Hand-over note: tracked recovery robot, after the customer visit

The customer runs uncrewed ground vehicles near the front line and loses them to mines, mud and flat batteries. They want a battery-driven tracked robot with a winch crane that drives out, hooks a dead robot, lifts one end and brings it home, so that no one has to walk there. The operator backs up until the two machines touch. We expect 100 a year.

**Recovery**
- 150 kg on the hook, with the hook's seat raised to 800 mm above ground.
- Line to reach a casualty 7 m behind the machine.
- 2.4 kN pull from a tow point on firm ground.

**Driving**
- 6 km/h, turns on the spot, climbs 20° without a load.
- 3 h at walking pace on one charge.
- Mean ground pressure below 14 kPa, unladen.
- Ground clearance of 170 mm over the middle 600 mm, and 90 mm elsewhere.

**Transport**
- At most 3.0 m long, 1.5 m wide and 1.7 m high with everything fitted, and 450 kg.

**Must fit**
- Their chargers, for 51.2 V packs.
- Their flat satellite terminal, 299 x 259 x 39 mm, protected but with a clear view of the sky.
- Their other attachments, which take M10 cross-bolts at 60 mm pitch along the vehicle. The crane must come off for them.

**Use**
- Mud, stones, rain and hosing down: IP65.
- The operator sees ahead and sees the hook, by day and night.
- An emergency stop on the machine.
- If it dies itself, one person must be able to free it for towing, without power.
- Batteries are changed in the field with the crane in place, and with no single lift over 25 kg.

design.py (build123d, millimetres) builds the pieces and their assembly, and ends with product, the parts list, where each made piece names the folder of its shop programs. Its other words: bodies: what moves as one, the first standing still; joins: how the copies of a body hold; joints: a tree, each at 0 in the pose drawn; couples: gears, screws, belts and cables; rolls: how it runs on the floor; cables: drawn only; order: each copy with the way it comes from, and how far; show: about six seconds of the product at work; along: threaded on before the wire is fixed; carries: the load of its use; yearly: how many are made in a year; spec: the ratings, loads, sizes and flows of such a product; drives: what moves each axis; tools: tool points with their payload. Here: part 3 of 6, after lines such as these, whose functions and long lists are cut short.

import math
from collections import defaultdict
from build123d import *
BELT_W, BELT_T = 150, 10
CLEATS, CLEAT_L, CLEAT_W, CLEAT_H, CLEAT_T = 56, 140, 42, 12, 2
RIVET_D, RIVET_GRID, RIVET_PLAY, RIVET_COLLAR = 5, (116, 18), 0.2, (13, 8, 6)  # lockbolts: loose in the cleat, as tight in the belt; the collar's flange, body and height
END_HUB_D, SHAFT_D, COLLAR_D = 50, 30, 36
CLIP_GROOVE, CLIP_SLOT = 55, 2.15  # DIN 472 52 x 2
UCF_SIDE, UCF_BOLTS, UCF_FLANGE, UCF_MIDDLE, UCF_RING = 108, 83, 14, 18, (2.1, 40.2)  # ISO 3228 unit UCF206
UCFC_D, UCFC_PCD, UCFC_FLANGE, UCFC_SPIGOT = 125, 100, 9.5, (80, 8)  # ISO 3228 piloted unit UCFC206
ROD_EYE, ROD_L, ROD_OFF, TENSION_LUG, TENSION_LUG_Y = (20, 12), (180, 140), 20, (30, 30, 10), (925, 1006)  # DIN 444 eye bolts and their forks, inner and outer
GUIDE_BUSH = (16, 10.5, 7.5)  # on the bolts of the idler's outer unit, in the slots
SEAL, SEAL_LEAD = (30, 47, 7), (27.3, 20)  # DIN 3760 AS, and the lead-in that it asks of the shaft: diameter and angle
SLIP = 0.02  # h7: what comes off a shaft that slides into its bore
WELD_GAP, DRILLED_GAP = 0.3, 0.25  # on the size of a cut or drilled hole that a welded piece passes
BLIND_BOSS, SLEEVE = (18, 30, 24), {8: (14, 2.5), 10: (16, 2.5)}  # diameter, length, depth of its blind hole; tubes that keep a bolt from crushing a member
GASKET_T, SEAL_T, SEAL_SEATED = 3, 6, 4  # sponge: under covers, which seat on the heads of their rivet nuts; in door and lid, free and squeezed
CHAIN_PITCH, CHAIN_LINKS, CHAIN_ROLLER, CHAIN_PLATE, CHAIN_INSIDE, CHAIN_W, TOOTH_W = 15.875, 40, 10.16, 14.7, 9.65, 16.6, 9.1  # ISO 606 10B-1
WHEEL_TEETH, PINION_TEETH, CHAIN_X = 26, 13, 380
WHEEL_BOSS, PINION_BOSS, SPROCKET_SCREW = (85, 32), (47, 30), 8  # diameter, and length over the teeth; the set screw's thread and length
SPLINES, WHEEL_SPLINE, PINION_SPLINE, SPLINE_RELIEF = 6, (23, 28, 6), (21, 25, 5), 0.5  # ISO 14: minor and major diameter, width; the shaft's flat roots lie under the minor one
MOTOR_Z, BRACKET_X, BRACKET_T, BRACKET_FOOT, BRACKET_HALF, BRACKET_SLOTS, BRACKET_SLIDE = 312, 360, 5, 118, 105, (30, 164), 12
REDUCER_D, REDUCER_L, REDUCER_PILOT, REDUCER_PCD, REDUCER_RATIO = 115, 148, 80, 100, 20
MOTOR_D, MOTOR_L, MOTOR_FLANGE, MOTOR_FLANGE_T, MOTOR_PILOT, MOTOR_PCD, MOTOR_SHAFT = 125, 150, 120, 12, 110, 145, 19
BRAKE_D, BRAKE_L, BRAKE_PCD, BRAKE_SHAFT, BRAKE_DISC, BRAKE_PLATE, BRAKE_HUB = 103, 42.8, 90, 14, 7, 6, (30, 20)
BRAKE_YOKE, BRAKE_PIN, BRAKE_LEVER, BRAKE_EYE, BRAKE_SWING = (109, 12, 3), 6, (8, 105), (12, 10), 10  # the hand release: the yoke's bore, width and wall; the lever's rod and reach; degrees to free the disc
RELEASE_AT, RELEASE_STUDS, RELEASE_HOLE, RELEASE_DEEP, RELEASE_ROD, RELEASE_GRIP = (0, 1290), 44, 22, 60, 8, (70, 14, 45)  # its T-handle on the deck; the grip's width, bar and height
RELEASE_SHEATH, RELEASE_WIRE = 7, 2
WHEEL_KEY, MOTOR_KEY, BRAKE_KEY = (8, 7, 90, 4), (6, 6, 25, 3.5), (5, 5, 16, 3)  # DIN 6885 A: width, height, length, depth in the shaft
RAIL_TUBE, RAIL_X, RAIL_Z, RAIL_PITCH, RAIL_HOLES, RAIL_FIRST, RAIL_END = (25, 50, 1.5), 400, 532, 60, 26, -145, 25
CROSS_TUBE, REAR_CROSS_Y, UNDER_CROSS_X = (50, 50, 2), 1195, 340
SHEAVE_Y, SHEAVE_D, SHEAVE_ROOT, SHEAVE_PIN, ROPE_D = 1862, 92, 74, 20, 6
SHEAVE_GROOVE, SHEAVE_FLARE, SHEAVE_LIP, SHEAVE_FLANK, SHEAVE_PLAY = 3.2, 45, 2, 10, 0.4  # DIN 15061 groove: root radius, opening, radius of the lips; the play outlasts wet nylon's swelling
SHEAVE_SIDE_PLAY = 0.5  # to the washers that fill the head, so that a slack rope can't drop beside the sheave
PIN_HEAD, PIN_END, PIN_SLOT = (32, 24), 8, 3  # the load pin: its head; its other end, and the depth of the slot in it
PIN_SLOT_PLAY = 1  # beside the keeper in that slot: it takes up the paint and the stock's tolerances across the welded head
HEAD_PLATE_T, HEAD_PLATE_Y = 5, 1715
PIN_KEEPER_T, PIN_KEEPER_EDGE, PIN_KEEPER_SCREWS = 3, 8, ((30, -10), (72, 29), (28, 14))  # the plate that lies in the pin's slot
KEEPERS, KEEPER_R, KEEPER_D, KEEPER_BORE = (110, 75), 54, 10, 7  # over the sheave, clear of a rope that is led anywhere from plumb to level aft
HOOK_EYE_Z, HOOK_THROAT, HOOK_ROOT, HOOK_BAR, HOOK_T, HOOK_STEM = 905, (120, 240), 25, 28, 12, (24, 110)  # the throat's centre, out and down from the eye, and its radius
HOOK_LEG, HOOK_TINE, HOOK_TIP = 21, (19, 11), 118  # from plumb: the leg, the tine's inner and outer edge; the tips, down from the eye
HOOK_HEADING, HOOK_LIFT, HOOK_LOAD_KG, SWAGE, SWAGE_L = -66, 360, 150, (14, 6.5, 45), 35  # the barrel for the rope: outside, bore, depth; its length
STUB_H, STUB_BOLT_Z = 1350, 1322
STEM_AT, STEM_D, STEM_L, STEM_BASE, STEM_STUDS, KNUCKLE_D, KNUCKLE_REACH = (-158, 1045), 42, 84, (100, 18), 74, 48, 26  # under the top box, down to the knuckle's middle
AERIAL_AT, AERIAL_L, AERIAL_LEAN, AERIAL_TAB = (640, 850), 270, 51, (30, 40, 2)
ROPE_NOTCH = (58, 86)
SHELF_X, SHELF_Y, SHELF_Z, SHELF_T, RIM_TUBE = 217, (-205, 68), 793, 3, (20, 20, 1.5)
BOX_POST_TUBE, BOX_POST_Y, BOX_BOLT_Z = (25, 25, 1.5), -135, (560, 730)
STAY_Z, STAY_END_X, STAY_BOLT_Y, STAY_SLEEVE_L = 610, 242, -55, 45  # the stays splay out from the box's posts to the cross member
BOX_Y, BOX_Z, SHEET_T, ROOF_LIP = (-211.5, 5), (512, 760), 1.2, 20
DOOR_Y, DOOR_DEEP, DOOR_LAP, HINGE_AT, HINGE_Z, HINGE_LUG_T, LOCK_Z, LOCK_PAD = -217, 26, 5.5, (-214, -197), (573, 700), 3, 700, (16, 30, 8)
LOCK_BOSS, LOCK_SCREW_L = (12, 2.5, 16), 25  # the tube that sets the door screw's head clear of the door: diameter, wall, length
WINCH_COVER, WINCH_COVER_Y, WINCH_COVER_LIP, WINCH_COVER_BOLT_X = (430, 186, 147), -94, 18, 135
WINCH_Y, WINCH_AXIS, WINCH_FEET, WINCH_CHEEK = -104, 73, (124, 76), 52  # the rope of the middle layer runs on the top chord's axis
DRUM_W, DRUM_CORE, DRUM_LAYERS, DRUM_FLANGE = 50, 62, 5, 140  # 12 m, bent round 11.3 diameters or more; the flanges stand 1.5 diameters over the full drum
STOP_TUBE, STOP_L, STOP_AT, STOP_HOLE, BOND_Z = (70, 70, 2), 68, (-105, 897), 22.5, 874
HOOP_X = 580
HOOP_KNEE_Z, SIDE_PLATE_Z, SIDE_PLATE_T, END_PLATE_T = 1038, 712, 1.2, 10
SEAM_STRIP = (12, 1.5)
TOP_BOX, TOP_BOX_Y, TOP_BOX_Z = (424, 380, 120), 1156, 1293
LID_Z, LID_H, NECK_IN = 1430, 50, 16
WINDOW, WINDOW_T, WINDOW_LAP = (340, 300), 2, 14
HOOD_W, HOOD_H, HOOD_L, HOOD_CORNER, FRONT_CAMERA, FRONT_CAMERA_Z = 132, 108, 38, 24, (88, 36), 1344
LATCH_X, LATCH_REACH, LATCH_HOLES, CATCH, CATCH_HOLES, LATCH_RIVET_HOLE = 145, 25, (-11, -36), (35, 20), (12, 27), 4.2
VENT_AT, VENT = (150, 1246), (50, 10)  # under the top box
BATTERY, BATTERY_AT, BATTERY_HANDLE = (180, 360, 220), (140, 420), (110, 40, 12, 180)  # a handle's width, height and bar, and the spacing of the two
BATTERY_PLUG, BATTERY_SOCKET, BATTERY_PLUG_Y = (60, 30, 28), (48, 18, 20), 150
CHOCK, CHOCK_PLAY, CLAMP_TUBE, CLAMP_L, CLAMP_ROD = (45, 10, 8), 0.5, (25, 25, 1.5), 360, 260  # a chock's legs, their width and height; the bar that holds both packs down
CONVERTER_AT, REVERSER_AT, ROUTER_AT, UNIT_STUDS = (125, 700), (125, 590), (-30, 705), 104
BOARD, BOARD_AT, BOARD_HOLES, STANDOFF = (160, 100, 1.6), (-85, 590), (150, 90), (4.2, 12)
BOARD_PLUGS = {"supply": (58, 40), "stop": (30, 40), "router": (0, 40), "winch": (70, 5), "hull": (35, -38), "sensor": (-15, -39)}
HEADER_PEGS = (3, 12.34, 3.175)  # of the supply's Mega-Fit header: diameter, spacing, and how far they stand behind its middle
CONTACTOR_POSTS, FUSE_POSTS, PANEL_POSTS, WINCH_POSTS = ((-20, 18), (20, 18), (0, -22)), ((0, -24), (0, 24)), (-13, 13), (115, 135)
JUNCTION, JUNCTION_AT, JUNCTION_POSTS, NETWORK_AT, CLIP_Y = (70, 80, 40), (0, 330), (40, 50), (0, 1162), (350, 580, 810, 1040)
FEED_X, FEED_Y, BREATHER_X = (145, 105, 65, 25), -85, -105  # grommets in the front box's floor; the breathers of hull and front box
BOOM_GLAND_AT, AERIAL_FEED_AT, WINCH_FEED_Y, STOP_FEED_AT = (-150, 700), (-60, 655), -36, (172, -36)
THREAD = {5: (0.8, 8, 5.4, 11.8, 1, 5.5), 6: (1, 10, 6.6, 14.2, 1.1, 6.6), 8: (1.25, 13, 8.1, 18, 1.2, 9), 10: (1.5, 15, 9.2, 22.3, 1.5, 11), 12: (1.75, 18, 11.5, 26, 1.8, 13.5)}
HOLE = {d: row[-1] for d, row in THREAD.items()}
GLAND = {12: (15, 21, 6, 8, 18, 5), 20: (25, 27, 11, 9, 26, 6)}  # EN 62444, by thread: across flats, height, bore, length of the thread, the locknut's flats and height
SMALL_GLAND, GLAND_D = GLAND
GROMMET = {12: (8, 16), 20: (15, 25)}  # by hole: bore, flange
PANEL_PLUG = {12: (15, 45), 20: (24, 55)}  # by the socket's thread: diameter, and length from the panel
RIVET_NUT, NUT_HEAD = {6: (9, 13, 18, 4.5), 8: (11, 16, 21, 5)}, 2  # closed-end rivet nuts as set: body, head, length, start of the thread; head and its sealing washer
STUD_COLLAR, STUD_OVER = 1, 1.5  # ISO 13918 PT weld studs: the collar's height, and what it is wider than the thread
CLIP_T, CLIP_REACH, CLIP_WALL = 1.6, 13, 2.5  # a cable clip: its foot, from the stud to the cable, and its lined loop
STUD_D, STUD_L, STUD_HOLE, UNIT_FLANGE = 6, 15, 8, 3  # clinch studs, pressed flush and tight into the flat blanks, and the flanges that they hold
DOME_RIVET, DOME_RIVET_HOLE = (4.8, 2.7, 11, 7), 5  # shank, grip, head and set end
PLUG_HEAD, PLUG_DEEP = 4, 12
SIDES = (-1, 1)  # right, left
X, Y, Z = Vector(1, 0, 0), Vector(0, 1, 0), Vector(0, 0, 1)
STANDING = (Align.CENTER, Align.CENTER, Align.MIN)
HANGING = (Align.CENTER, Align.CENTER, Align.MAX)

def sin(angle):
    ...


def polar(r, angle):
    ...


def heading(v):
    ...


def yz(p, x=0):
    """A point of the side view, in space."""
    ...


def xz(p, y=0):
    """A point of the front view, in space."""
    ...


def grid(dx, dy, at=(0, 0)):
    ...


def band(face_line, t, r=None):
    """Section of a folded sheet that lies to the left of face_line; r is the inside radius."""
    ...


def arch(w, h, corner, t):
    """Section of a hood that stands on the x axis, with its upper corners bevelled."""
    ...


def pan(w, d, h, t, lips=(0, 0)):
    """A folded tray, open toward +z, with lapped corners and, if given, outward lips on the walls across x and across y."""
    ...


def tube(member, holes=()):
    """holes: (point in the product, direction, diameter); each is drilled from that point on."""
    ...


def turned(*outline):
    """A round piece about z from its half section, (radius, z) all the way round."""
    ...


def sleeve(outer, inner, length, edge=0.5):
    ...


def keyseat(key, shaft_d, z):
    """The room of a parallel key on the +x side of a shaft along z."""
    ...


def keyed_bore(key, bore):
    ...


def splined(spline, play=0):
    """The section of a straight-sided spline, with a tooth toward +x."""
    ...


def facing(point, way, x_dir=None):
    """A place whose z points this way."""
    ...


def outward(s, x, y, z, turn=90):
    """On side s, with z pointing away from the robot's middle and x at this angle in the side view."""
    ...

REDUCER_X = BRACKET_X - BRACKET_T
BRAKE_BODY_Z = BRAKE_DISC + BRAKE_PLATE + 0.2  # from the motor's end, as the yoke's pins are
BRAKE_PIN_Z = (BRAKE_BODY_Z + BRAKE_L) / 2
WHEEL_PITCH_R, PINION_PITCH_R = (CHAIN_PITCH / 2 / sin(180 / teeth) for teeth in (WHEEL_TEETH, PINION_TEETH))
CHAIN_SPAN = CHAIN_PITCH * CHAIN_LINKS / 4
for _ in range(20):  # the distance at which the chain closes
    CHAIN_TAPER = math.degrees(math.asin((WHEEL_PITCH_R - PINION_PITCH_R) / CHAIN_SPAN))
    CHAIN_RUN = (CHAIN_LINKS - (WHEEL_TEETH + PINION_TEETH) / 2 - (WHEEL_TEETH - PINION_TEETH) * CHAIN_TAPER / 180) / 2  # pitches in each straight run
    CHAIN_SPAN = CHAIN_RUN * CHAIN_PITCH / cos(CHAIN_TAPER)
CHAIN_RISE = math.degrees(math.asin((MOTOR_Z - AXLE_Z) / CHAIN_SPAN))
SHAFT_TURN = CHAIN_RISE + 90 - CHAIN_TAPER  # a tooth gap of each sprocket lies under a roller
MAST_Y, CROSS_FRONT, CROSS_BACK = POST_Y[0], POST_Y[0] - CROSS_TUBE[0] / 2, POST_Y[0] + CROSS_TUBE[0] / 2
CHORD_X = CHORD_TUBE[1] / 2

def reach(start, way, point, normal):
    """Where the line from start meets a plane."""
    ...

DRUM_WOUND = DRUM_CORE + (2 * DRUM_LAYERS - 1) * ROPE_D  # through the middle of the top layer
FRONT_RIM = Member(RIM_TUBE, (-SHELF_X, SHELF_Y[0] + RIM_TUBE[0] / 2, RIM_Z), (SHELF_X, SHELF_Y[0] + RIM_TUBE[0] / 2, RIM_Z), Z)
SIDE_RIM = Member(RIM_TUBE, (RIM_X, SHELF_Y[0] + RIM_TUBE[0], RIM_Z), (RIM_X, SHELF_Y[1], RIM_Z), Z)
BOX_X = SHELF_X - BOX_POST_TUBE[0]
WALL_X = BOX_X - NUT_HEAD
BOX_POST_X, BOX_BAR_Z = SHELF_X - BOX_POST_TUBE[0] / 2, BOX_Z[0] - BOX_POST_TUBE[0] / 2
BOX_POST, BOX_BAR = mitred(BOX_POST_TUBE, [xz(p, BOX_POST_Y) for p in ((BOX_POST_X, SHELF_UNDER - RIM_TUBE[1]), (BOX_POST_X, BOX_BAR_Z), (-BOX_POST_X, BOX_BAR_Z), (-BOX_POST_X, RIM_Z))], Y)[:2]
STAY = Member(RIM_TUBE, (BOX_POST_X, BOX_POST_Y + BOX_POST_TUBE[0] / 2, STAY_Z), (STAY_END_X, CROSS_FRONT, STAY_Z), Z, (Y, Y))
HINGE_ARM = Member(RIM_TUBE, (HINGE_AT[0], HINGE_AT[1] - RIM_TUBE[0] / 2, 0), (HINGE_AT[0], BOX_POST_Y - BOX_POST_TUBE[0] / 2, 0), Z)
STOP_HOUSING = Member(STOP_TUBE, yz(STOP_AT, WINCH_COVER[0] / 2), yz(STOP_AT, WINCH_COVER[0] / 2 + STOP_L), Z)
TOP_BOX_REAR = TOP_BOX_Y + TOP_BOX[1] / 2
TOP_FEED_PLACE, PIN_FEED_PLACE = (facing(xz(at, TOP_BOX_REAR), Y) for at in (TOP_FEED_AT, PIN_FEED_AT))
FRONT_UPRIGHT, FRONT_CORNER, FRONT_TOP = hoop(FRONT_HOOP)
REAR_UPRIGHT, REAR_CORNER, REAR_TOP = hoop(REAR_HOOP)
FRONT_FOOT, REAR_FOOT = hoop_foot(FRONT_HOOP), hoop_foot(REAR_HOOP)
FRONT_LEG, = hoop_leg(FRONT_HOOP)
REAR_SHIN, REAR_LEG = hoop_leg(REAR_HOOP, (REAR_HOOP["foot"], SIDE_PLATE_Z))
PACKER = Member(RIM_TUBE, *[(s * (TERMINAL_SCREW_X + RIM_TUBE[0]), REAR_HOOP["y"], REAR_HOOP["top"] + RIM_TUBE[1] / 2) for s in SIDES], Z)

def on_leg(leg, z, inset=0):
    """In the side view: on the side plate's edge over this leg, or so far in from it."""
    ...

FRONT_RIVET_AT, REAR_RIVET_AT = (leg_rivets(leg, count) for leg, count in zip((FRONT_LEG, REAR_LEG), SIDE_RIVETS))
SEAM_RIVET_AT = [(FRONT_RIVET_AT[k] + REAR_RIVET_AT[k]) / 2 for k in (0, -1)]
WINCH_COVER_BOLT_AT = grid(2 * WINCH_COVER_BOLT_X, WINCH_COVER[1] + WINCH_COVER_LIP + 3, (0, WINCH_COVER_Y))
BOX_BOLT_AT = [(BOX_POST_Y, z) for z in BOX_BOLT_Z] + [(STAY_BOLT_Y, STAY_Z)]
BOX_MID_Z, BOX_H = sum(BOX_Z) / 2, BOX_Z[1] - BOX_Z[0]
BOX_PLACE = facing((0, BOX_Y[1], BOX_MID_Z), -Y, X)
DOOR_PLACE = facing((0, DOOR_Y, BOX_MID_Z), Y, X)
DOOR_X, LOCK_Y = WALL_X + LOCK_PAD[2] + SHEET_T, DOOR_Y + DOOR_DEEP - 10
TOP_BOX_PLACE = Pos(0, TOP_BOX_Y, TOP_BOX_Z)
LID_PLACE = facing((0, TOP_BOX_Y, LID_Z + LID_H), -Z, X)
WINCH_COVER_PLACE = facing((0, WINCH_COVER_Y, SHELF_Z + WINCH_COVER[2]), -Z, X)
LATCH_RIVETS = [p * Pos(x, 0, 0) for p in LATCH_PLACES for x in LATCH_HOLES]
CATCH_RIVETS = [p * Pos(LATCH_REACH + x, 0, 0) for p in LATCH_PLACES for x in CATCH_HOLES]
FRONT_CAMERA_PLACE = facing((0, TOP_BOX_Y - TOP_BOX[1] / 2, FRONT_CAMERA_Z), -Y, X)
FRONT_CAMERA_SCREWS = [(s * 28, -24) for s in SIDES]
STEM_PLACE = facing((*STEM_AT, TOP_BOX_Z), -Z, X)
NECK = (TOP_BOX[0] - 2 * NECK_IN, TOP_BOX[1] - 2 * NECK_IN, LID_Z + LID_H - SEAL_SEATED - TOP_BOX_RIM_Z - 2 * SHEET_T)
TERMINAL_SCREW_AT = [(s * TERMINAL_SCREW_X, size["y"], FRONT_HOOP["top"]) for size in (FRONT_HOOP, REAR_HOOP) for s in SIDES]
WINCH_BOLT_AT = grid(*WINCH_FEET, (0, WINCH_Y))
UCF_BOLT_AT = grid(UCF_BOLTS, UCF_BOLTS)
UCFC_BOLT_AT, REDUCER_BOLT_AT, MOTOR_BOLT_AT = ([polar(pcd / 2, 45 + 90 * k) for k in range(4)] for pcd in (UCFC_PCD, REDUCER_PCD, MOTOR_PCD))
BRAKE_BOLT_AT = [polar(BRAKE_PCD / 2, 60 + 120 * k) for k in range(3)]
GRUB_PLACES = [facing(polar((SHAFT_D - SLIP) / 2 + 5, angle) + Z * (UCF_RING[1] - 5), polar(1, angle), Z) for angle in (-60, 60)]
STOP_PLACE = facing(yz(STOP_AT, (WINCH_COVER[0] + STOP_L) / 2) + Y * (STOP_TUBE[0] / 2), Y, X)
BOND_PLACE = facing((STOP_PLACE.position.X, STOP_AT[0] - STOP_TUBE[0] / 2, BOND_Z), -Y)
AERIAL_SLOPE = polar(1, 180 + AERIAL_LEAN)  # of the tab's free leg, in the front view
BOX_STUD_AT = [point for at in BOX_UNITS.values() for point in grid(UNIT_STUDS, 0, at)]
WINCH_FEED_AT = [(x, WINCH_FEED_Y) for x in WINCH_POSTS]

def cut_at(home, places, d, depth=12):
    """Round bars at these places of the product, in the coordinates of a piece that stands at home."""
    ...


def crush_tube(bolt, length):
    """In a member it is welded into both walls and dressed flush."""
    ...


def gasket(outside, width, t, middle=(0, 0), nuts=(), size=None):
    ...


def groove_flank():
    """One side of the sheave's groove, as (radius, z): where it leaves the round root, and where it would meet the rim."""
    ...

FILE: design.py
def make_sheave():
    bore, rim = (SHEAVE_PIN + SHEAVE_PLAY) / 2, SHEAVE_D / 2
    root, lip = groove_flank()
    with BuildPart() as sheave:
        with BuildSketch(Plane.XZ) as section:
            with BuildLine():
                Polyline((bore, 0), (bore, SHEAVE_FLANK - 0.5), (bore + 0.5, SHEAVE_FLANK), (rim, SHEAVE_FLANK), lip, root)
                RadiusArc(root, (SHEAVE_ROOT / 2, 0), -SHEAVE_GROOVE)
                mirror(about=Plane.XZ)
            make_face()
            fillet([v for v in section.vertices() if math.isclose(v.X, rim) and math.isclose(abs(v.Y), lip.Y)], SHEAVE_LIP)
        revolve(axis=Axis.Z)
    return sheave.part


def make_sheave_washer():
    return sleeve(SHEAVE_D, SHEAVE_PIN + SHEAVE_PLAY, CHORD_X - SHEAVE_FLANK - SHEAVE_SIDE_PLAY)


def make_rope_keeper():
    return sleeve(KEEPER_D, KEEPER_BORE, 2 * CHORD_X, 0.3)


def make_hook_stem():
    """A swage terminal for the rope, with three flats for the tines."""
    flats, length = HOOK_STEM
    with BuildPart() as stem:
        with BuildSketch():
            RegularPolygon(flats / 2, 6, major_radius=False)
        extrude(amount=-length)
        Cylinder(SWAGE[0] / 2, SWAGE_L, align=STANDING)
        with Locations((0, 0, SWAGE_L)):
            Hole(SWAGE[1] / 2, SWAGE[2])
    return stem.part


def make_hook_tine():
    """The throat is round, so that a bar seats in it and does not wedge."""
    flat, centre, back = HOOK_STEM[0] / 2, Vector(HOOK_THROAT[0], -HOOK_THROAT[1]), HOOK_ROOT + HOOK_BAR
    up_leg = polar(1, 90 + HOOK_LEG)
    with BuildPart() as tine:
        with BuildSketch() as outline:
            with BuildLine():
                inner, outer = (CenterArc(centre, r, 180 + HOOK_LEG, 180 - HOOK_LEG - lean) for r, lean in zip((HOOK_ROOT, back), HOOK_TINE))
                tips = [reach(arc @ 1, polar(1, 90 - lean), Y * -HOOK_TIP, Y) for arc, lean in zip((inner, outer), HOOK_TINE)]
                shoulder = reach(inner @ 0, up_leg, X * (flat + HOOK_T / 2), X)
                Polyline(inner @ 1, *tips, outer @ 1)
                Polyline(inner @ 0, shoulder, (flat, shoulder.Y), reach(outer @ 0, up_leg, X * flat, X), outer @ 0)
            make_face()
            fillet(outline.vertices().sort_by_distance(tips[0])[:2], 3)
        extrude(amount=HOOK_T / 2, both=True)
    return tine.part


def make_aerial_tab():
    wide, leg, t = AERIAL_TAB
    with BuildPart() as tab:
        extrude(Plane.XZ * band([(0, wide - 8), (0, 0), AERIAL_SLOPE * leg], t), amount=wide / 2, both=True)
        with Locations(facing(xz(AERIAL_SLOPE * (leg - 13)), xz(polar(1, 90 + AERIAL_LEAN)))):
            Cylinder(HOLE[8] / 2, 4 * t, mode=Mode.SUBTRACT)
    return tab.part


# ================================================================ front boxes
def make_shelf():
    with BuildPart() as shelf:
        with BuildSketch():
            with Locations((0, sum(SHELF_Y) / 2)):
                RectangleRounded(2 * SHELF_X, SHELF_Y[1] - SHELF_Y[0], 3)
            with Locations((0, CROSS_FRONT)):
                Rectangle(CROSS_TUBE[1] + WELD_GAP, 2 * CROSS_TUBE[0], align=(Align.CENTER, Align.MIN), mode=Mode.SUBTRACT)
            for d, points in ((HOLE[8], WINCH_BOLT_AT), (STUD_D, WINCH_COVER_BOLT_AT), (min(GROMMET), WINCH_FEED_AT), (SMALL_GLAND + 0.4, [STOP_FEED_AT])):
                with Locations(*points):
                    Circle(d / 2, mode=Mode.SUBTRACT)
        extrude(amount=SHELF_T)
    return shelf.part


def make_front_rim():
    return tube(FRONT_RIM)


def make_side_rim():
    return tube(SIDE_RIM)


def make_box_post():
    return tube(BOX_POST, [((BOX_X - 1, BOX_POST_Y, z), X, SLEEVE[8][0] + DRILLED_GAP) for z in BOX_BOLT_Z])


def make_post_sleeve():
    return crush_tube(8, BOX_POST_TUBE[0])


def make_box_bar():
    return tube(BOX_BAR)


def make_stay():
    return tube(STAY, [((BOX_POST_X, STAY_BOLT_Y, STAY_Z), X, SLEEVE[8][0] + DRILLED_GAP)])


def make_stay_sleeve():
    return crush_tube(8, STAY_SLEEVE_L)


def make_hinge_arm():
    return tube(HINGE_ARM, [((*HINGE_AT, -RIM_TUBE[1]), Z, 6.2)])


def make_front_box():
    with BuildPart() as box:
        add(pan(2 * WALL_X, BOX_H, BOX_Y[1] - BOX_Y[0], SHEET_T))
        with Locations((0, BOX_H / 2, ROOF_LIP)):  # a fourth wall of this depth would meet the brake's ram: the roof is welded on
            Box(3 * BOX_X, 2 * SHEET_T, BOX_H, align=STANDING, mode=Mode.SUBTRACT)
        for d, places in ((RIVET_NUT[8][0], [outward(s, WALL_X, y, z) for s in SIDES for y, z in BOX_BOLT_AT]),
                          (max(GROMMET), [Pos(x, FEED_Y, BOX_Z[0]) for x in FEED_X]), (SMALL_GLAND + 0.4, [Pos(BREATHER_X, FEED_Y, BOX_Z[0])]),
                          (min(GROMMET), [facing(xz(AERIAL_FEED_AT, BOX_Y[1]), Y)]), (GLAND_D + 0.4, [facing(xz(BOOM_GLAND_AT, BOX_Y[1]), Y)]),
                          *[(d, [facing(xz(at, BOX_Y[1]), Y) for at in points]) for d, points in ((STUD_D, BOX_STUD_AT), (STANDOFF[0], grid(*BOARD_HOLES, BOARD_AT)))]):
            add(cut_at(BOX_PLACE, places, d), mode=Mode.SUBTRACT)
    return box.part


def make_box_roof():
    with BuildPart() as roof:
        with BuildSketch():
            with Locations((0, BOX_Y[0])):
                Rectangle(2 * WALL_X, BOX_Y[1] - BOX_Y[0] - ROOF_LIP, align=(Align.CENTER, Align.MIN))
            with Locations(*WINCH_FEED_AT, STOP_FEED_AT):  # a grommet for each lead
                Circle(min(GROMMET) / 2, mode=Mode.SUBTRACT)
        extrude(amount=SHEET_T)
    return roof.part


def make_door():
    with BuildPart() as door:
        add(pan(2 * DOOR_X, BOX_H + 2 * DOOR_LAP, DOOR_DEEP, SHEET_T))
        add(cut_at(DOOR_PLACE, [outward(1, DOOR_X, LOCK_Y, LOCK_Z)], HOLE[6]), mode=Mode.SUBTRACT)
    return door.part


def make_lock_pad():
    """Tapped M6 for the screw that keeps the door shut."""
    with BuildPart() as pad:
        with BuildSketch():
            RectangleRounded(*LOCK_PAD[:2], 2)
            Circle(3, mode=Mode.SUBTRACT)
        extrude(amount=LOCK_PAD[2])
    return pad.part


def make_lock_boss():
    d, wall, length = LOCK_BOSS
    with BuildPart() as boss:
        Cylinder(d / 2, length, align=STANDING)
        Hole(d / 2 - wall)
    return boss.part


def make_door_seal():
    return gasket((2 * WALL_X + 10, BOX_H + 4), 14, SEAL_T)


def make_hinge_lug():
    reach_in = -DOOR_X - HINGE_AT[0]
    with BuildPart() as lug:
        with BuildSketch():
            Circle(RIM_TUBE[0] / 2)
            Polygon((0, RIM_TUBE[0] / 2), (0, -RIM_TUBE[0] / 2), (reach_in, DOOR_Y - HINGE_AT[1] + 4), (reach_in, RIM_TUBE[0] / 2 - 4), align=None)
            Circle(3.1, mode=Mode.SUBTRACT)
        extrude(amount=HINGE_LUG_T / 2, both=True)
    return lug.part


def make_winch_cover():
    with BuildPart() as cover:
        add(pan(*WINCH_COVER, SHEET_T, (0, WINCH_COVER_LIP)))
        with Locations((0, -WINCH_COVER[1] / 2, WINCH_COVER[2])):  # it drops over the boom
            Box(ROPE_NOTCH[0], 3 * WINCH_COVER_LIP, 2 * ROPE_NOTCH[1], mode=Mode.SUBTRACT)
        add(cut_at(WINCH_COVER_PLACE, [Pos(x, y, SHELF_Z) for x, y in WINCH_COVER_BOLT_AT], HOLE[6], 6), mode=Mode.SUBTRACT)
        add(cut_at(WINCH_COVER_PLACE, [outward(1, WINCH_COVER[0] / 2, *STOP_AT)], min(GROMMET)), mode=Mode.SUBTRACT)
    return cover.part


def make_stop_housing():
    return tube(STOP_HOUSING, [(STOP_PLACE.position - Y * 5, Y, STOP_HOLE), (BOND_PLACE.position + Y * 5, -Y, HOLE[6])])


# ================================================================ hoops and top box
def make_front_foot():
    return tube(FRONT_FOOT)


def make_rear_foot():
    return tube(REAR_FOOT)


def make_foot_plate():
    """Tapped M10 for the bolt through the rail."""
    with BuildPart() as plate:
        with BuildSketch():
            RectangleRounded(RAIL_TUBE[1] + 10, RAIL_TUBE[1], 3)
            Circle(5, mode=Mode.SUBTRACT)
        extrude(amount=END_PLATE_T)
    return plate.part


def riveted_leg(leg, rivets):
    """Drilled through both walls, so that one leg serves both sides."""
    return tube(leg, [(yz(at, HOOP_X + 1), -X, DOME_RIVET_HOLE) for at in rivets])


def make_front_leg():
    return riveted_leg(FRONT_LEG, FRONT_RIVET_AT)


def make_rear_shin():
    return tube(REAR_SHIN)


def make_rear_leg():
    return riveted_leg(REAR_LEG, REAR_RIVET_AT)


def make_front_upright():
    return tube(FRONT_UPRIGHT)


def make_rear_upright():
    return tube(REAR_UPRIGHT)


def make_front_corner():
    return tube(FRONT_CORNER)


def make_rear_corner():
    return tube(REAR_CORNER)


def make_front_top():
    return tube(FRONT_TOP, [(Vector(p) - Z * 5, Z, 3.4) for p in TERMINAL_SCREW_AT[:2]])


def make_rear_top():
    return tube(REAR_TOP)


def make_packer():
    return tube(PACKER, [(Vector(p) - Z * 5, Z, 3.4) for p in TERMINAL_SCREW_AT[2:]])


def make_side_plate():
    with BuildPart() as plate:
        with BuildSketch() as outline:
            Polygon(on_leg(FRONT_LEG, SIDE_PLATE_Z), on_leg(REAR_LEG, SIDE_PLATE_Z), on_leg(REAR_LEG, HOOP_KNEE_Z), on_leg(FRONT_LEG, HOOP_KNEE_Z), align=None)
            fillet(outline.vertices(), 3)
            with Locations(*FRONT_RIVET_AT, *REAR_RIVET_AT, *SEAM_RIVET_AT):
                Circle(DOME_RIVET_HOLE / 2, mode=Mode.SUBTRACT)
        extrude(amount=SIDE_PLATE_T)
    return plate.part

def make_seam_strip():
    """The raised seam down the middle of a side plate, which keeps it from drumming."""
    (low, high), (wide, t) = SEAM_RIVET_AT, SEAM_STRIP
    with BuildPart() as strip:
        with BuildSketch():
            SlotCenterPoint((low + high) / 2, high, wide)
            with Locations(low, high):
                Circle(DOME_RIVET_HOLE / 2, mode=Mode.SUBTRACT)
        extrude(amount=t)
    return strip.part


def make_top_box():
    with BuildPart() as box:
        add(pan(*TOP_BOX, SHEET_T))
        with BuildSketch(Plane.YZ):
            for member in (FRONT_TOP, REAR_TOP):
                with Locations((member.plane.origin.Y - TOP_BOX_Y, member.plane.origin.Z - TOP_BOX_Z)):
                    RectangleRounded(member.section[0] + WELD_GAP, member.section[1] + WELD_GAP, member.radius)
        extrude(amount=TOP_BOX[0], both=True, mode=Mode.SUBTRACT)
        for d, places in ((LATCH_RIVET_HOLE, LATCH_RIVETS), (HOLE[6], [FRONT_CAMERA_PLACE * Pos(*p) for p in FRONT_CAMERA_SCREWS]), (min(GROMMET), [FRONT_CAMERA_PLACE, STEM_PLACE]),
                          (HOLE[10], [facing((0, TOP_BOX_REAR, STUB_BOLT_Z), Y)]), (GLAND_D + 0.4, [TOP_FEED_PLACE, Pos(*VENT_AT, TOP_BOX_Z)]), (SMALL_GLAND + 0.4, [PIN_FEED_PLACE]),
                          (STUD_D, [Pos(*at, TOP_BOX_Z) for at in grid(UNIT_STUDS, 0, NETWORK_AT) + grid(STEM_STUDS, 0, STEM_AT)])):
            add(cut_at(TOP_BOX_PLACE, places, d), mode=Mode.SUBTRACT)
    return box.part


def make_top_box_rim():
    with BuildPart() as rim:
        with BuildSketch():
            RectangleRounded(*TOP_BOX[:2], 1)
            RectangleRounded(NECK[0] - 10, NECK[1] - 10, 5, mode=Mode.SUBTRACT)
        extrude(amount=SHEET_T)
    return rim.part


def make_neck():
    """Two of these make the collar that the lid seals on."""
    x, y = NECK[0] / 2, NECK[1] / 2
    with BuildPart() as neck:
        extrude(band([(-x, -y), (x, -y), (x, y - SHEET_T)], SHEET_T), amount=NECK[2])
    return neck.part


def make_camera_hood():
    with BuildPart() as hood:
        extrude(arch(HOOD_W, HOOD_H, HOOD_CORNER, SHEET_T), amount=HOOD_L)
    return hood.part


def make_lid():
    with BuildPart() as lid:
        add(pan(*TOP_BOX[:2], LID_H, SHEET_T))
        with BuildSketch():
            RectangleRounded(*WINDOW, 10)
        extrude(amount=SHEET_T, mode=Mode.SUBTRACT)
        add(cut_at(LID_PLACE, CATCH_RIVETS, LATCH_RIVET_HOLE), mode=Mode.SUBTRACT)
    return lid.part


def make_window():
    with BuildPart() as window:
        with BuildSketch():
            RectangleRounded(*[size + 2 * WINDOW_LAP for size in WINDOW], 10)
        extrude(amount=WINDOW_T)
    return window.part


def make_lid_gasket():
    return gasket((NECK[0] + 14, NECK[1] + 14), 16, SEAL_T)


def make_control_board():
    with BuildPart() as board:
        with BuildSketch():
            Rectangle(*BOARD[:2])
            with GridLocations(*BOARD_HOLES, 2, 2):
                Circle(1.6, mode=Mode.SUBTRACT)
            with Locations(*grid(HEADER_PEGS[1], 0, (BOARD_PLUGS["supply"][0], BOARD_PLUGS["supply"][1] + HEADER_PEGS[2]))):
                Circle(HEADER_PEGS[0] / 2, mode=Mode.SUBTRACT)
        extrude(amount=BOARD[2])
    return board.part


# ================================================================ bought: fasteners
def flanged_hexagon(d, height):
    _, flats, _, flange, rim, _ = THREAD[d]
    with BuildPart() as head:
        with BuildSketch():
            RegularPolygon(flats / 2, 6, major_radius=False)
        extrude(amount=height)
        add(turned((0, 0), (flange / 2, 0), (flange / 2, rim), (flats / 2 - 0.2, 2 * rim), (0, 2 * rim)))
    return head.part


def shank(d, length):
    return turned((0, -length), (d / 2 - 0.6, -length), (d / 2, 0.6 - length), (d / 2, 0), (0, 0))


def make_bolt(d, length):
    """DIN 6921."""
    with BuildPart() as bolt:
        add(flanged_hexagon(d, THREAD[d][2]))
        add(shank(d, length))
    return bolt.part


def make_nut(d):
    """DIN 6923."""
    with BuildPart() as nut:
        add(flanged_hexagon(d, d))
        Hole(d / 2)
    return nut.part


def make_hex_nut(d, flats, height):
    with BuildPart() as nut:
        with BuildSketch():
            RegularPolygon(flats / 2, 6, major_radius=False)
            Circle(d / 2, mode=Mode.SUBTRACT)
        extrude(amount=height)
    return nut.part


def make_hex_screw(d, length, flats, height):
    """ISO 4017."""
    with BuildPart() as screw:
        with BuildSketch():
            RegularPolygon(flats / 2, 6, major_radius=False)
        extrude(amount=height)
        add(shank(d, length))
    return screw.part


def make_cap_screw(d, length, head, height, key):
    with BuildPart() as screw:
        Cylinder(head / 2, height, align=STANDING)
        add(shank(d, length))
        with BuildSketch(Plane.XY.offset(height)):
            RegularPolygon(key / 2, 6, major_radius=False)
        extrude(amount=-height / 2, mode=Mode.SUBTRACT)
    return screw.part


def make_set_screw(d, length):
    """ISO 4026."""
    with BuildPart() as screw:
        add(shank(d, length))
        with BuildSketch():
            RegularPolygon(d / 4, 6, major_radius=False)
        extrude(amount=-d / 3, mode=Mode.SUBTRACT)
    return screw.part


def make_rivet_nut(d, sheet):
    """As set: the head on z = 0, the collar behind the sheet. Its end is closed, so that no water passes."""
    body, head, length, start = RIVET_NUT[d]
    r, collar, neck = body / 2, 0.675 * body, d / 2 + 0.5
    return turned((0, -length), (r, -length), (r, -sheet - 2), (collar, -sheet - 1.5), (collar, -sheet), (r, -sheet), (r, 0), (head / 2, 0), (head / 2, NUT_HEAD),
                  (neck, NUT_HEAD), (neck, -start), (d / 2, -start), (d / 2, 2 - length), (0, 2 - length))


def make_stud():
    r = STUD_D / 2
    return turned((0, 0), (r, 0), (r, STUD_L - 0.6), (r - 0.6, STUD_L), (0, STUD_L))


def make_weld_stud(d, length):
    r, collar = d / 2, (d + STUD_OVER) / 2
    return turned((0, 0), (collar, 0), (collar, STUD_COLLAR), (r, STUD_COLLAR), (r, length - 0.5), (r - 0.5, length), (0, length))


def make_rod():
    return shank(10, CLAMP_ROD)


def make_eye_bolt(length):
    """DIN 444 LB, M10. The eye lies about z, and the shank points to +x."""
    d, wide = ROD_EYE
    with BuildPart() as bolt:
        Sphere(d / 2)
        Box(d, d, wide, mode=Mode.INTERSECT)
        with Locations(facing((0, 0, 0), -X)):
            add(shank(10, length))
        Hole(5.05)
    return bolt.part


def make_button_screw(d, length, head, height, key):
    """ISO 7380."""
    with BuildPart() as screw:
        add(turned((0, 0), (head / 2, 0), (head / 2, 0.2 * height), (0.4 * head, 0.6 * height), (0.6 * key, height), (0, height)))
        add(shank(d, length))
        with BuildSketch(Plane.XY.offset(height)):
            RegularPolygon(key / 2, 6, major_radius=False)
        extrude(amount=-key / 2, mode=Mode.SUBTRACT)
    return screw.part


def make_drain_plug():
    """DIN 908, M10 x 1."""
    with BuildPart() as plug:
        Cylinder(7, 3, align=STANDING)
        add(shank(10, 8))
        with BuildSketch(Plane.XY.offset(3)):
            RegularPolygon(2.5, 6, major_radius=False)
        extrude(amount=-5, mode=Mode.SUBTRACT)
    return plug.part


def make_washer(outside, bore, t):
    return turned((bore / 2, 0), (outside / 2, 0), (outside / 2, t), (bore / 2, t))


def make_pan_screw(d, length, head, height, point):
    r = d / 2
    return turned((0, -length), (r - point / 2, -length), (r, point - length), (r, 0), (head / 2, 0), (head / 2, height / 2), (0.3 * head, height), (0, height))


def make_guide_bush():
    return sleeve(*GUIDE_BUSH)


def make_standoff():
    """Self-clinching, tapped M3; z = 0 is the sheet's far face."""
    return make_washer(STANDOFF[0], 3, STANDOFF[1])


def make_blind_rivet(d, grip, head, tail):
    """As set: the head on z = 0, the closed end under the grip."""
    return turned((0, -grip - 0.4 * d), (tail / 2 - 1, -grip - 0.4 * d), (tail / 2, -grip), (d / 2, -grip), (d / 2, 0), (head / 2, 0), (0.3 * head, 0.4 * d), (0, 0.4 * d))


def make_lockbolt():
    """As set: the head on z = 0, in the cleat, and the swaged collar inside the belt."""
    r, grip, (flange, body, high) = RIVET_D / 2, CLEAT_T + BELT_T, RIVET_COLLAR
    return turned((0, -grip - high), (body / 2 - 1, -grip - high), (body / 2, -grip - 1), (flange / 2, -grip - 1), (flange / 2, -grip), (r, -grip), (r, 0), (1.9 * r, 0), (1.2 * r, 2), (0, 2))


def make_key(key):
    """DIN 6885 A. It lies on x = 0, along z."""
    with BuildPart() as piece:
        with BuildSketch(Plane.YZ):
            SlotOverall(key[2], key[0], rotation=90)
        extrude(amount=key[1])
    return piece.part


def make_circlip():
    r, wide = CLIP_GROOVE / 2, 4.7
    with BuildPart() as clip:
        with BuildSketch():
            Circle(r)
            with Locations((0, -1)):
                Circle(r - wide + 1, mode=Mode.SUBTRACT)
            with Locations((0, 3.5 - r)):
                SlotOverall(19, 6.4)
                with GridLocations(12.6, 0, 2, 1):
                    Circle(1.25, mode=Mode.SUBTRACT)
                Rectangle(7.6, 10, mode=Mode.SUBTRACT)
            Circle(r, mode=Mode.INTERSECT)
        extrude(amount=2)
    return clip.part


def make_plug(section):
    w, h, wall = section
    with BuildPart() as plug:
        with BuildSketch():
            RectangleRounded(w, h, 1.5 * wall)
        extrude(amount=PLUG_HEAD)
        fillet(plug.edges().group_by(Axis.Z)[-1], 1.5)
        with BuildSketch():
            RectangleRounded(w - 2 * wall, h - 2 * wall, wall)
            RectangleRounded(w - 2 * wall - 5, h - 2 * wall - 5, wall, mode=Mode.SUBTRACT)
        extrude(amount=-PLUG_DEEP)
    return plug.part


def make_gland(d):
    flats, height, bore, thread, *_ = GLAND[d]
    r, body = d / 2, flats / 2 - 0.2
    with BuildPart() as gland:
        with BuildSketch():
            RegularPolygon(flats / 2, 6, major_radius=False)
        extrude(amount=0.7 * height)
        add(turned((0, -thread), (r, -thread), (r, 0), (body, 0), (body, 0.8 * height), (bore / 2 + 2, height), (0, height)))
        Hole(bore / 2)
    return gland.part


def make_breather():
    r = SMALL_GLAND / 2
    with BuildPart() as breather:
        with BuildSketch():
            RegularPolygon(8.5, 6, major_radius=False)
        extrude(amount=4)
        add(turned((0, -10), (r, -10), (r, 0), (8, 0), (8, 6), (6, 8), (0, 8)))
    return breather.part


def make_box_vent():
    r, (d, high) = GLAND_D / 2, VENT
    return turned((0, -10), (r, -10), (r, 0), (d / 2, 0), (d / 2, high / 5), (d / 5, high), (0, high))


def make_panel_socket(d):
    """Its flange seals on z = 0; the plug goes over its barrel."""
    flats, _, _, thread, *_ = GLAND[d]
    with BuildPart() as socket:
        with BuildSketch():
            RegularPolygon(flats / 2, 6, major_radius=False)
        extrude(amount=4)
        add(turned((0, -thread), (d / 2, -thread), (d / 2, 14), (0, 14)))
    return socket.part


def make_panel_plug(d):
    r, (outside, length) = d / 2, PANEL_PLUG[d]
    return turned((0, 14), (r, 14), (r, 5), (outside / 2, 5), (outside / 2, length / 2), (r, length / 2), (r - 2, length), (0, length))


def make_grommet(hole, panel):
    """Pushed in with its cone first."""
    bore, flange = GROMMET[hole]  # its membrane closes on the cable, but is drawn cut out
    return turned((bore / 2, 2), (flange / 2 - 1, 2), (flange / 2, 1), (flange / 2, 0), (hole / 2, 0), (hole / 2, -panel), (hole / 2 + 0.7, -panel), (hole / 2 - 0.5, -panel - 3), (bore / 2, -panel - 3))


def clip_loop(d):
    """The middle of the loop of a clip for this cable, from its stud."""
    return Vector(CLIP_REACH, 0, d / 2 + CLIP_WALL)


def make_cable_clip(d):
    """A P-clip about its stud; the cable runs along y."""
    with BuildPart() as clip:
        with BuildSketch(Plane.XZ):
            with Locations((-6, 0)):
                Rectangle(6 + CLIP_REACH, CLIP_T, align=(Align.MIN, Align.MIN))
            with Locations((CLIP_REACH, clip_loop(d).Z)):
                Circle(d / 2 + CLIP_WALL + 0.2)
                Circle(d / 2, mode=Mode.SUBTRACT)
        extrude(amount=6, both=True)
        Hole(2.65)
    return clip.part


def make_latch_base():
    """z = 0 is the wall, x = 0 the lever's pivot; the bail reaches toward +x."""
    with BuildPart() as base:
        with BuildSketch():
            with Locations((-18.5, 0)):
                RectangleRounded(47, 14, 2)
            with Locations(*[(x, 0) for x in LATCH_HOLES]):
                Circle(2.15, mode=Mode.SUBTRACT)
        extrude(amount=1.2)
        with Locations((0, -6.4, 0), (0, 6.4, 0)):
            Box(8, 1.2, 12, align=STANDING)
    return base.part


def make_latch_lever():
    with BuildPart() as lever:
        with BuildSketch(Plane.XZ):
            Polygon((6, 4), (6, 15), (-40, 15), (-47, 17), (-47, 15.5), (-36, 11), (-12, 3), align=None)
        extrude(amount=8.5, both=True)
        with Locations((0, 0, 13.8)):
            Box(100, 14, 14, align=HANGING, mode=Mode.SUBTRACT)
        with Locations(*[(x, 0, 10) for x in LATCH_HOLES]):
            Hole(4.3)
    return lever.part


def make_latch_bail():
    with BuildPart() as bail:
        with BuildLine() as wire:
            FilletPolyline((-7, -10, 6), (LATCH_REACH + 1.5, -10, 6), (LATCH_REACH + 1.5, 10, 6), (-7, 10, 6), radius=3)
        with BuildSketch(Plane((-7, -10, 6), z_dir=X)):
            Circle(1.5)
        sweep(path=wire.line)
    return bail.part


def make_catch():
    with BuildPart() as catch:
        with BuildSketch():
            with Locations((CATCH[0] / 2, 0)):
                RectangleRounded(*CATCH, 2)
            with Locations(*[(x, 0) for x in CATCH_HOLES]):
                Circle(2.15, mode=Mode.SUBTRACT)
        extrude(amount=1.2)
        extrude(Plane.XZ * band([(3, 9.7), (-1.2, 9.7), (-1.2, 0), (4, 0)], 1.2, 0.5), amount=6, both=True)
    return catch.part


# ================================================================ bought: bearings and drives
def make_bearing_inner(size, shoulder):
    return turned((size[0] / 2, 0), (shoulder / 2, 0), (shoulder / 2, size[2]), (size[0] / 2, size[2]))


def make_bearing_outer(size, shoulder):
    return sleeve(size[1], shoulder + 0.1, size[2], 0.3)


def make_unit_housing():
    with BuildPart() as housing:
        with BuildSketch():
            RectangleRounded(UCF_SIDE, UCF_SIDE, (UCF_SIDE - UCF_BOLTS) / 2)
        extrude(amount=UCF_FLANGE)
        fillet(housing.edges().group_by(Axis.Z)[-1], 1)
        with Locations((0, 0, UCF_FLANGE)):
            Cone(40, 37, 17, align=STANDING)
        with Locations(facing((0, 0, 23), X)):  # grease nipple
            Cylinder(3.5, 44, align=STANDING)
            Cylinder(2.2, 48, align=STANDING)
        Hole(31)
        with Locations(*UCF_BOLT_AT):
            Hole(6)
    return housing.part


def make_piloted_housing():
    """z = 0 is the end of its spigot, so that the insert lies where it does in the square unit."""
    spigot, deep = UCFC_SPIGOT
    with BuildPart() as housing:
        add(turned((0, 0), (spigot / 2 - 1, 0), ((spigot - SLIP) / 2, 1), ((spigot - SLIP) / 2, deep), (UCFC_D / 2, deep), (UCFC_D / 2, deep + UCFC_FLANGE), (38, deep + UCFC_FLANGE), (37, 31), (0, 31)))
        with Locations(facing((0, 0, 23), X)):  # grease nipple
            Cylinder(3.5, 44, align=STANDING)
            Cylinder(2.2, 48, align=STANDING)
        Hole(31)
        with Locations(*UCFC_BOLT_AT):
            Hole(6)
    return housing.part


def make_unit_outer_ring():
    return turned((19.9, UCF_MIDDLE - 8.3), (26.5, UCF_MIDDLE - 8.3), (26.5, UCF_MIDDLE - 9.5), (31, UCF_MIDDLE - 9.5),
                  (31, UCF_MIDDLE + 9.5), (26.5, UCF_MIDDLE + 9.5), (26.5, UCF_MIDDLE + 8.3), (19.9, UCF_MIDDLE + 8.3))


def make_unit_inner_ring():
    with BuildPart() as ring:
        with Locations((0, 0, UCF_RING[0])):
            add(sleeve(39.7, SHAFT_D, UCF_RING[1] - UCF_RING[0]))
        with Locations(*GRUB_PLACES):
            Cylinder(3, 14, mode=Mode.SUBTRACT)
    return ring.part


def make_shaft_seal():
    r, outside, wide = SEAL[0] / 2, SEAL[1] / 2, SEAL[2]
    return turned((r - 0.1, 0.3), (r + 1.5, 0), (outside, 0), (outside, wide), (outside - 2, wide), (outside - 2, 2), (r + 2, 2), (r + 2.2, wide - 0.5), (r + 1, wide - 0.5), (r - 0.3, 5), (r + 1, 2))


def sprocket(teeth, boss, spline):
    """ISO 606 10B-1. The teeth lie about z = 0 and the boss toward +z; a tooth gap, a groove of the bore and the set screw face +x."""
    pitch_r, seat, half = CHAIN_PITCH / 2 / sin(180 / teeth), 0.51 * CHAIN_ROLLER, TOOTH_W / 2
    tip, root = pitch_r + 3.4, pitch_r - 4.5
    d, length = boss
    with BuildPart() as wheel:
        add(turned((0, -half), (root, -half), (tip, 2 - half), (tip, half - 2), (root, half), (d / 2, half), (d / 2, length - half), (0, length - half)))
        with BuildSketch():
            with PolarLocations(pitch_r, teeth):
                Circle(seat)
                Polygon(polar(seat, 115), polar(seat, -115), polar(seat, -115) + polar(7, -25), polar(seat, 115) + polar(7, 25), align=None)
        extrude(amount=half, both=True, mode=Mode.SUBTRACT)
        extrude(splined(spline), amount=length, both=True, mode=Mode.SUBTRACT)
        with Locations(facing((0, 0, length / 2), X)):
            Cylinder(SPROCKET_SCREW / 2, d, align=STANDING, mode=Mode.SUBTRACT)
    return wheel.part


def make_chain_wheel():
    return sprocket(WHEEL_TEETH, WHEEL_BOSS, WHEEL_SPLINE)


def make_pinion():
    return sprocket(PINION_TEETH, PINION_BOSS, PINION_SPLINE)


def make_chain():
    """In the side view, about the drive shaft."""
    pinion, wrap = polar(CHAIN_SPAN, CHAIN_RISE), PINION_TEETH * (0.5 - CHAIN_TAPER / 180)
    back = CHAIN_RISE - 90 + CHAIN_TAPER

    def pin(k):
        if k < CHAIN_RUN:
            return polar(WHEEL_PITCH_R, SHAFT_TURN) + polar(k * CHAIN_PITCH, SHAFT_TURN - 90)
        if k < CHAIN_RUN + wrap:
            return pinion + polar(PINION_PITCH_R, SHAFT_TURN - (k - CHAIN_RUN) * 360 / PINION_TEETH)
        if k < 2 * CHAIN_RUN + wrap:
            return pinion + polar(PINION_PITCH_R, back) + polar((k - CHAIN_RUN - wrap) * CHAIN_PITCH, back - 90)
        return polar(WHEEL_PITCH_R, SHAFT_TURN + (CHAIN_LINKS - k) * 360 / WHEEL_TEETH)
    pins = [pin(k) for k in range(CHAIN_LINKS)]
    with BuildPart() as chain:
        with BuildSketch(Plane.XY.offset(CHAIN_INSIDE / 2), Plane.XY.offset(-CHAIN_W / 2)):
            with Locations(*pins):
                Circle(CHAIN_PLATE / 2)
            with Locations(*[Location((a + b) / 2, heading(b - a)) for a, b in zip(pins, pins[1:] + pins[:1])]):
                Rectangle(CHAIN_PITCH / 2, 0.7 * CHAIN_PLATE)
        extrude(amount=(CHAIN_W - CHAIN_INSIDE) / 2)
        with Locations(*pins):
            Cylinder(CHAIN_ROLLER / 2, CHAIN_INSIDE)
    return chain.part


def make_reducer_case():
    """z = 0 is the output face."""
    with BuildPart() as case:
        Cylinder(REDUCER_D / 2, REDUCER_L, align=HANGING)
        Cylinder(REDUCER_PILOT / 2, BRACKET_T - 1, align=STANDING)
        with BuildSketch(Plane.XY.offset(-REDUCER_L)):
            RectangleRounded(MOTOR_FLANGE, MOTOR_FLANGE, 6)
        extrude(amount=25)
        add(turned((0, -REDUCER_L), (MOTOR_PILOT / 2, -REDUCER_L), (MOTOR_PILOT / 2, 4 - REDUCER_L), (20.05, 4 - REDUCER_L), (20.05, -75.1), (40.5, -75.1),
                   (40.5, -34.9), (17.55, -34.9), (17.55, BRACKET_T), (0, BRACKET_T)), mode=Mode.SUBTRACT)
        with Locations(*REDUCER_BOLT_AT):
            Cylinder(5, 20, align=HANGING, mode=Mode.SUBTRACT)
        with Locations(*[p - Z * REDUCER_L for p in MOTOR_BOLT_AT]):
            Cylinder(4, 18, align=STANDING, mode=Mode.SUBTRACT)
    return case.part


def make_reducer_output():
    shoulder = CHAIN_X - TOOTH_W / 2 - REDUCER_X
    with BuildPart() as output:
        add(turned((0, -65), (40, -65), (40, -35), (17.5, -35), (17.5, shoulder), (0, shoulder)))
        extrude(Plane.XY.offset(shoulder) * splined(PINION_SPLINE, 2 * SLIP), amount=PINION_BOSS[1] + 1)
        chamfer(output.edges().group_by(Axis.Z)[-1], 0.5)
    return output.part


def make_reducer_input():
    with BuildPart() as sun:
        add(turned((0, 6 - REDUCER_L), (20, 6 - REDUCER_L), (20, -75), (28, -75), (28, -65.1), (0, -65.1)))
        extrude(Plane.XY.offset(-REDUCER_L) * keyed_bore(MOTOR_KEY, MOTOR_SHAFT), amount=42, mode=Mode.SUBTRACT)
    return sun.part


def make_motor_case():
    """z = 0 is the flange's face; the terminal box faces +x."""
    with BuildPart() as case:
        Cylinder(MOTOR_D / 2, MOTOR_L, align=HANGING)
        with BuildSketch(Plane.XZ):  # cooling ribs
            with Locations((MOTOR_D / 2, -MOTOR_L / 2)):
                with GridLocations(0, 12, 1, 9):
                    Rectangle(8, 5)
        revolve(axis=Axis.Z, mode=Mode.SUBTRACT)
        with BuildSketch():
            RectangleRounded(MOTOR_FLANGE, MOTOR_FLANGE, 6)
            with Locations(*MOTOR_BOLT_AT):
                Circle(HOLE[8] / 2, mode=Mode.SUBTRACT)
        extrude(amount=-MOTOR_FLANGE_T)
        Cylinder(MOTOR_PILOT / 2, 3.5, align=STANDING)
        with Locations((MOTOR_D / 2, 0, -MOTOR_L / 2)):
            Box(30, 50, 65)
        add(turned((0, -MOTOR_L), (10.05, -MOTOR_L), (10.05, 24.9 - MOTOR_L), (35.5, 24.9 - MOTOR_L), (35.5, -24.9), (12.55, -24.9), (12.55, 4), (0, 4)), mode=Mode.SUBTRACT)
        with Locations(*[p - Z * MOTOR_L for p in BRAKE_BOLT_AT]):
            Cylinder(2.5, 12, align=STANDING, mode=Mode.SUBTRACT)
    return case.part


def make_motor_rotor():
    front, rear, tail = MOTOR_SHAFT / 2, BRAKE_SHAFT / 2, -MOTOR_L - BRAKE_HUB[1] - 2
    with BuildPart() as rotor:
        add(turned((0, tail), (rear - 0.5, tail), (rear, tail + 0.5), (rear, -MOTOR_L), (10, -MOTOR_L), (10, 25 - MOTOR_L), (35, 25 - MOTOR_L), (35, -25), (12.5, -25),
                   (12.5, 0), (front, 0), (front, 39), (front - 1, 40), (0, 40)))
        add(keyseat(MOTOR_KEY, MOTOR_SHAFT, 22), mode=Mode.SUBTRACT)
        add(keyseat(BRAKE_KEY, BRAKE_SHAFT, -MOTOR_L - BRAKE_HUB[1] / 2), mode=Mode.SUBTRACT)
    return rotor.part


def make_brake_body():
    with BuildPart() as body:
        with Locations((0, 0, BRAKE_BODY_Z)):
            add(sleeve(BRAKE_D, BRAKE_HUB[0] + 1, BRAKE_L - BRAKE_BODY_Z, 1))
        with Locations(*[facing((0, s * BRAKE_D / 2, BRAKE_PIN_Z), Y * s) for s in SIDES]):
            Cylinder(BRAKE_PIN / 2 + 0.05, 2 * BRAKE_PIN + 0.2, mode=Mode.SUBTRACT)
        with Locations(*BRAKE_BOLT_AT):
            Cylinder(4.5, BRAKE_BODY_Z + 1, align=STANDING)
            Hole(2.65)
    return body.part


def make_brake_lever():
    """The hand release. Its yoke rocks on two pins about y, away from the motor; the eye takes the release cable."""
    (bore, wide, wall), (rod, long), (eye, eye_l) = BRAKE_YOKE, BRAKE_LEVER, BRAKE_EYE
    with BuildPart() as lever:
        with BuildSketch():
            Circle(bore / 2 + wall)
            Circle(bore / 2, mode=Mode.SUBTRACT)
            with Locations((-wide / 2, 0)):
                Rectangle(bore, 2 * bore, align=(Align.MAX, Align.CENTER), mode=Mode.SUBTRACT)
        extrude(amount=wide / 2, both=True)
        with Locations(*[facing(Y * s * (BRAKE_D / 2 - BRAKE_PIN), Y * s) for s in SIDES]):
            Cylinder(BRAKE_PIN / 2, (bore - BRAKE_D + wall) / 2 + BRAKE_PIN, align=STANDING)
        with Locations(facing(X * (bore + wall) / 2, X)):
            Cylinder(rod / 2, long - (bore + wall) / 2, align=STANDING)
        with Locations((long, 0)):
            Cylinder(eye / 2, eye_l)
            Hole(RELEASE_WIRE / 2 + 0.25)
    return lever.part


def make_release_body():
    """Dropped through the deck and held by its flange, which has a gasket of its own. Its barrel holds the twist lock and the switch."""
    with BuildPart() as body:
        with BuildSketch():
            RectangleRounded(RELEASE_STUDS + 3 * STUD_D, RELEASE_HOLE + 14, 8)
            with GridLocations(RELEASE_STUDS, 0, 2, 1):
                Circle(STUD_HOLE / 2, mode=Mode.SUBTRACT)
        extrude(amount=UNIT_FLANGE)
        Cylinder(RELEASE_HOLE / 2 - 0.5, RELEASE_DEEP, align=HANGING)
        Cylinder(RELEASE_HOLE / 2 - 2, 12, align=STANDING)
        with Locations((0, 0, 10 - RELEASE_DEEP)):
            Cylinder(RELEASE_ROD / 2 + 0.05, 2 * RELEASE_DEEP, align=STANDING, mode=Mode.SUBTRACT)
    return body.part


def make_release_handle():
    wide, bar, high = RELEASE_GRIP
    with BuildPart() as handle:
        with Locations((0, 0, high)):
            Cylinder(bar / 2, wide, rotation=(90, 0, 0))
            fillet(handle.edges().filter_by(GeomType.CIRCLE), 3)
            Cylinder(RELEASE_ROD / 2, high + RELEASE_DEEP - 10, align=HANGING)
    return handle.part


def make_brake_plate():
    with BuildPart() as plate:
        with BuildSketch(Plane.XY.offset(BRAKE_DISC)):
            Circle(BRAKE_D / 2 - 0.5)
            Circle(BRAKE_HUB[0] / 2 + 0.5, mode=Mode.SUBTRACT)
            with Locations(*BRAKE_BOLT_AT):
                Circle(4.7, mode=Mode.SUBTRACT)
        extrude(amount=BRAKE_PLATE)
    return plate.part


def make_brake_rotor():
    with BuildPart() as rotor:
        Cylinder(BRAKE_PCD / 2 - 5.5, BRAKE_DISC, align=STANDING)
        Cylinder(BRAKE_HUB[0] / 2, BRAKE_HUB[1], align=STANDING)
        extrude(keyed_bore(BRAKE_KEY, BRAKE_SHAFT), amount=BRAKE_HUB[1], mode=Mode.SUBTRACT)
    return rotor.part


def make_winch_frame():
    """About the drum's axis, which is x: the motor on the left, the gearing and the load brake on the right."""
    inner, outer, r = DRUM_W / 2 + 3.1, WINCH_FEET[0] / 2 + 14, WINCH_CHEEK
    with BuildPart() as frame:
        with BuildSketch(Plane.YZ.offset(inner), Plane.YZ.offset(-outer)):
            Circle(r)
            Rectangle(2 * r, WINCH_AXIS, align=(Align.CENTER, Align.MAX))
        extrude(amount=outer - inner)
        with Locations(facing(X * outer, X)):
            Cylinder(40, 105, align=STANDING)
        with Locations(facing(X * -outer, -X)):
            Cylinder(46, 85, align=STANDING)
        with Locations((0, 0, 2 - WINCH_AXIS)):
            Box(2 * outer, 2 * r, 4)
            Box(2 * inner, r, 4, mode=Mode.SUBTRACT)
        Cylinder(15.05, 2 * outer - 10, rotation=(0, 90, 0), mode=Mode.SUBTRACT)
        with Locations(*[(x, y, -WINCH_AXIS) for x, y in grid(*WINCH_FEET)]):
            Cylinder(4, 20, align=STANDING, mode=Mode.SUBTRACT)
        with Locations(*[(x, 0, 36) for x in WINCH_POSTS]):
            Cylinder(4, 18, align=STANDING)
    return frame.part


def make_winch_drum():
    """With the rope's wound layers."""
    half = [(0, WINCH_FEET[0] / 2 + 8), (15, WINCH_FEET[0] / 2 + 8), (15, DRUM_W / 2 + 3), (DRUM_FLANGE / 2, DRUM_W / 2 + 3), (DRUM_FLANGE / 2, DRUM_W / 2), ((DRUM_WOUND - ROPE_D) / 2, DRUM_W / 2)]
    return turned(*[(r, -z) for r, z in half], *half[::-1])

def make_load_pin():
    """The sheave's pin, which measures the rope's pull and its direction. Its head bears on z = 0; the socket faces -x, and the keeper's slot +x."""
    r, grip, (head, head_l) = (SHEAVE_PIN - SLIP) / 2, 2 * (CHORD_X + HEAD_PLATE_T), PIN_HEAD
    end = -grip - PIN_END
    with BuildPart() as pin:
        add(turned((0, end), (r - 1, end), (r, end + 1), (r, 0), (head / 2, 0), (head / 2, head_l - 1), (head / 2 - 1, head_l), (0, head_l)))
        with Locations((SHEAVE_PIN / 2 - PIN_SLOT, 0, -grip)):
            Box(SHEAVE_PIN, SHEAVE_PIN, PIN_KEEPER_T + PIN_SLOT_PLAY, align=(Align.MIN, Align.CENTER, Align.MAX), mode=Mode.SUBTRACT)
        with Locations(facing((0, 0, head_l / 2), -X)):
            Cylinder(PANEL_PLUG[SMALL_GLAND][0] / 2, PANEL_PLUG[SMALL_GLAND][1], align=STANDING)
    return pin.part


def flanged_unit(size, studs, posts, post):
    """A case on a flange that goes over studs, with its terminals on top."""
    with BuildPart() as unit:
        with BuildSketch():
            RectangleRounded(max(size[0], studs[0] + 3 * STUD_D), max(size[1], studs[1] + 3 * STUD_D), 4)
            with Locations(*grid(*studs)):
                Circle(STUD_HOLE / 2, mode=Mode.SUBTRACT)
        extrude(amount=UNIT_FLANGE)
        with BuildSketch():
            RectangleRounded(*size[:2], 5)
        extrude(amount=size[2])
        fillet(unit.edges().group_by(Axis.Z)[-1], 2)
        with Locations(*[(x, y, size[2]) for x, y in posts]):
            Cylinder(post[0] / 2, post[1], align=STANDING)
    return unit.part


def make_battery():
    """One of two packs, each a one-man lift by its handles."""
    wide, high, bar, spacing = BATTERY_HANDLE
    with BuildPart() as pack:
        with BuildSketch():
            RectangleRounded(*BATTERY[:2], 5)
        extrude(amount=BATTERY[2])
        fillet(pack.edges().group_by(Axis.Z)[-1], 2)
        with BuildSketch(*[Plane.XZ.offset((s * spacing - bar) / 2) for s in SIDES]):
            with Locations((0, BATTERY[2])):
                RectangleRounded(wide + 2 * bar, 2 * high, 2 * bar)
                RectangleRounded(wide, 2 * (high - bar), bar, mode=Mode.SUBTRACT)
        extrude(amount=bar)
        with Locations((0, BATTERY_PLUG_Y, BATTERY[2])):
            Box(*BATTERY_SOCKET, align=HANGING, mode=Mode.SUBTRACT)
    return pack.part


def make_battery_plug():
    """A push-fit plug, keyed and finger-proof; its leads leave toward +y."""
    with BuildPart() as plug:
        with BuildSketch():
            RectangleRounded(*BATTERY_PLUG[:2], 4)
        extrude(amount=BATTERY_PLUG[2])
        fillet(plug.edges().group_by(Axis.Z)[-1], 3)
        Box(*BATTERY_SOCKET, align=HANGING)
    return plug.part
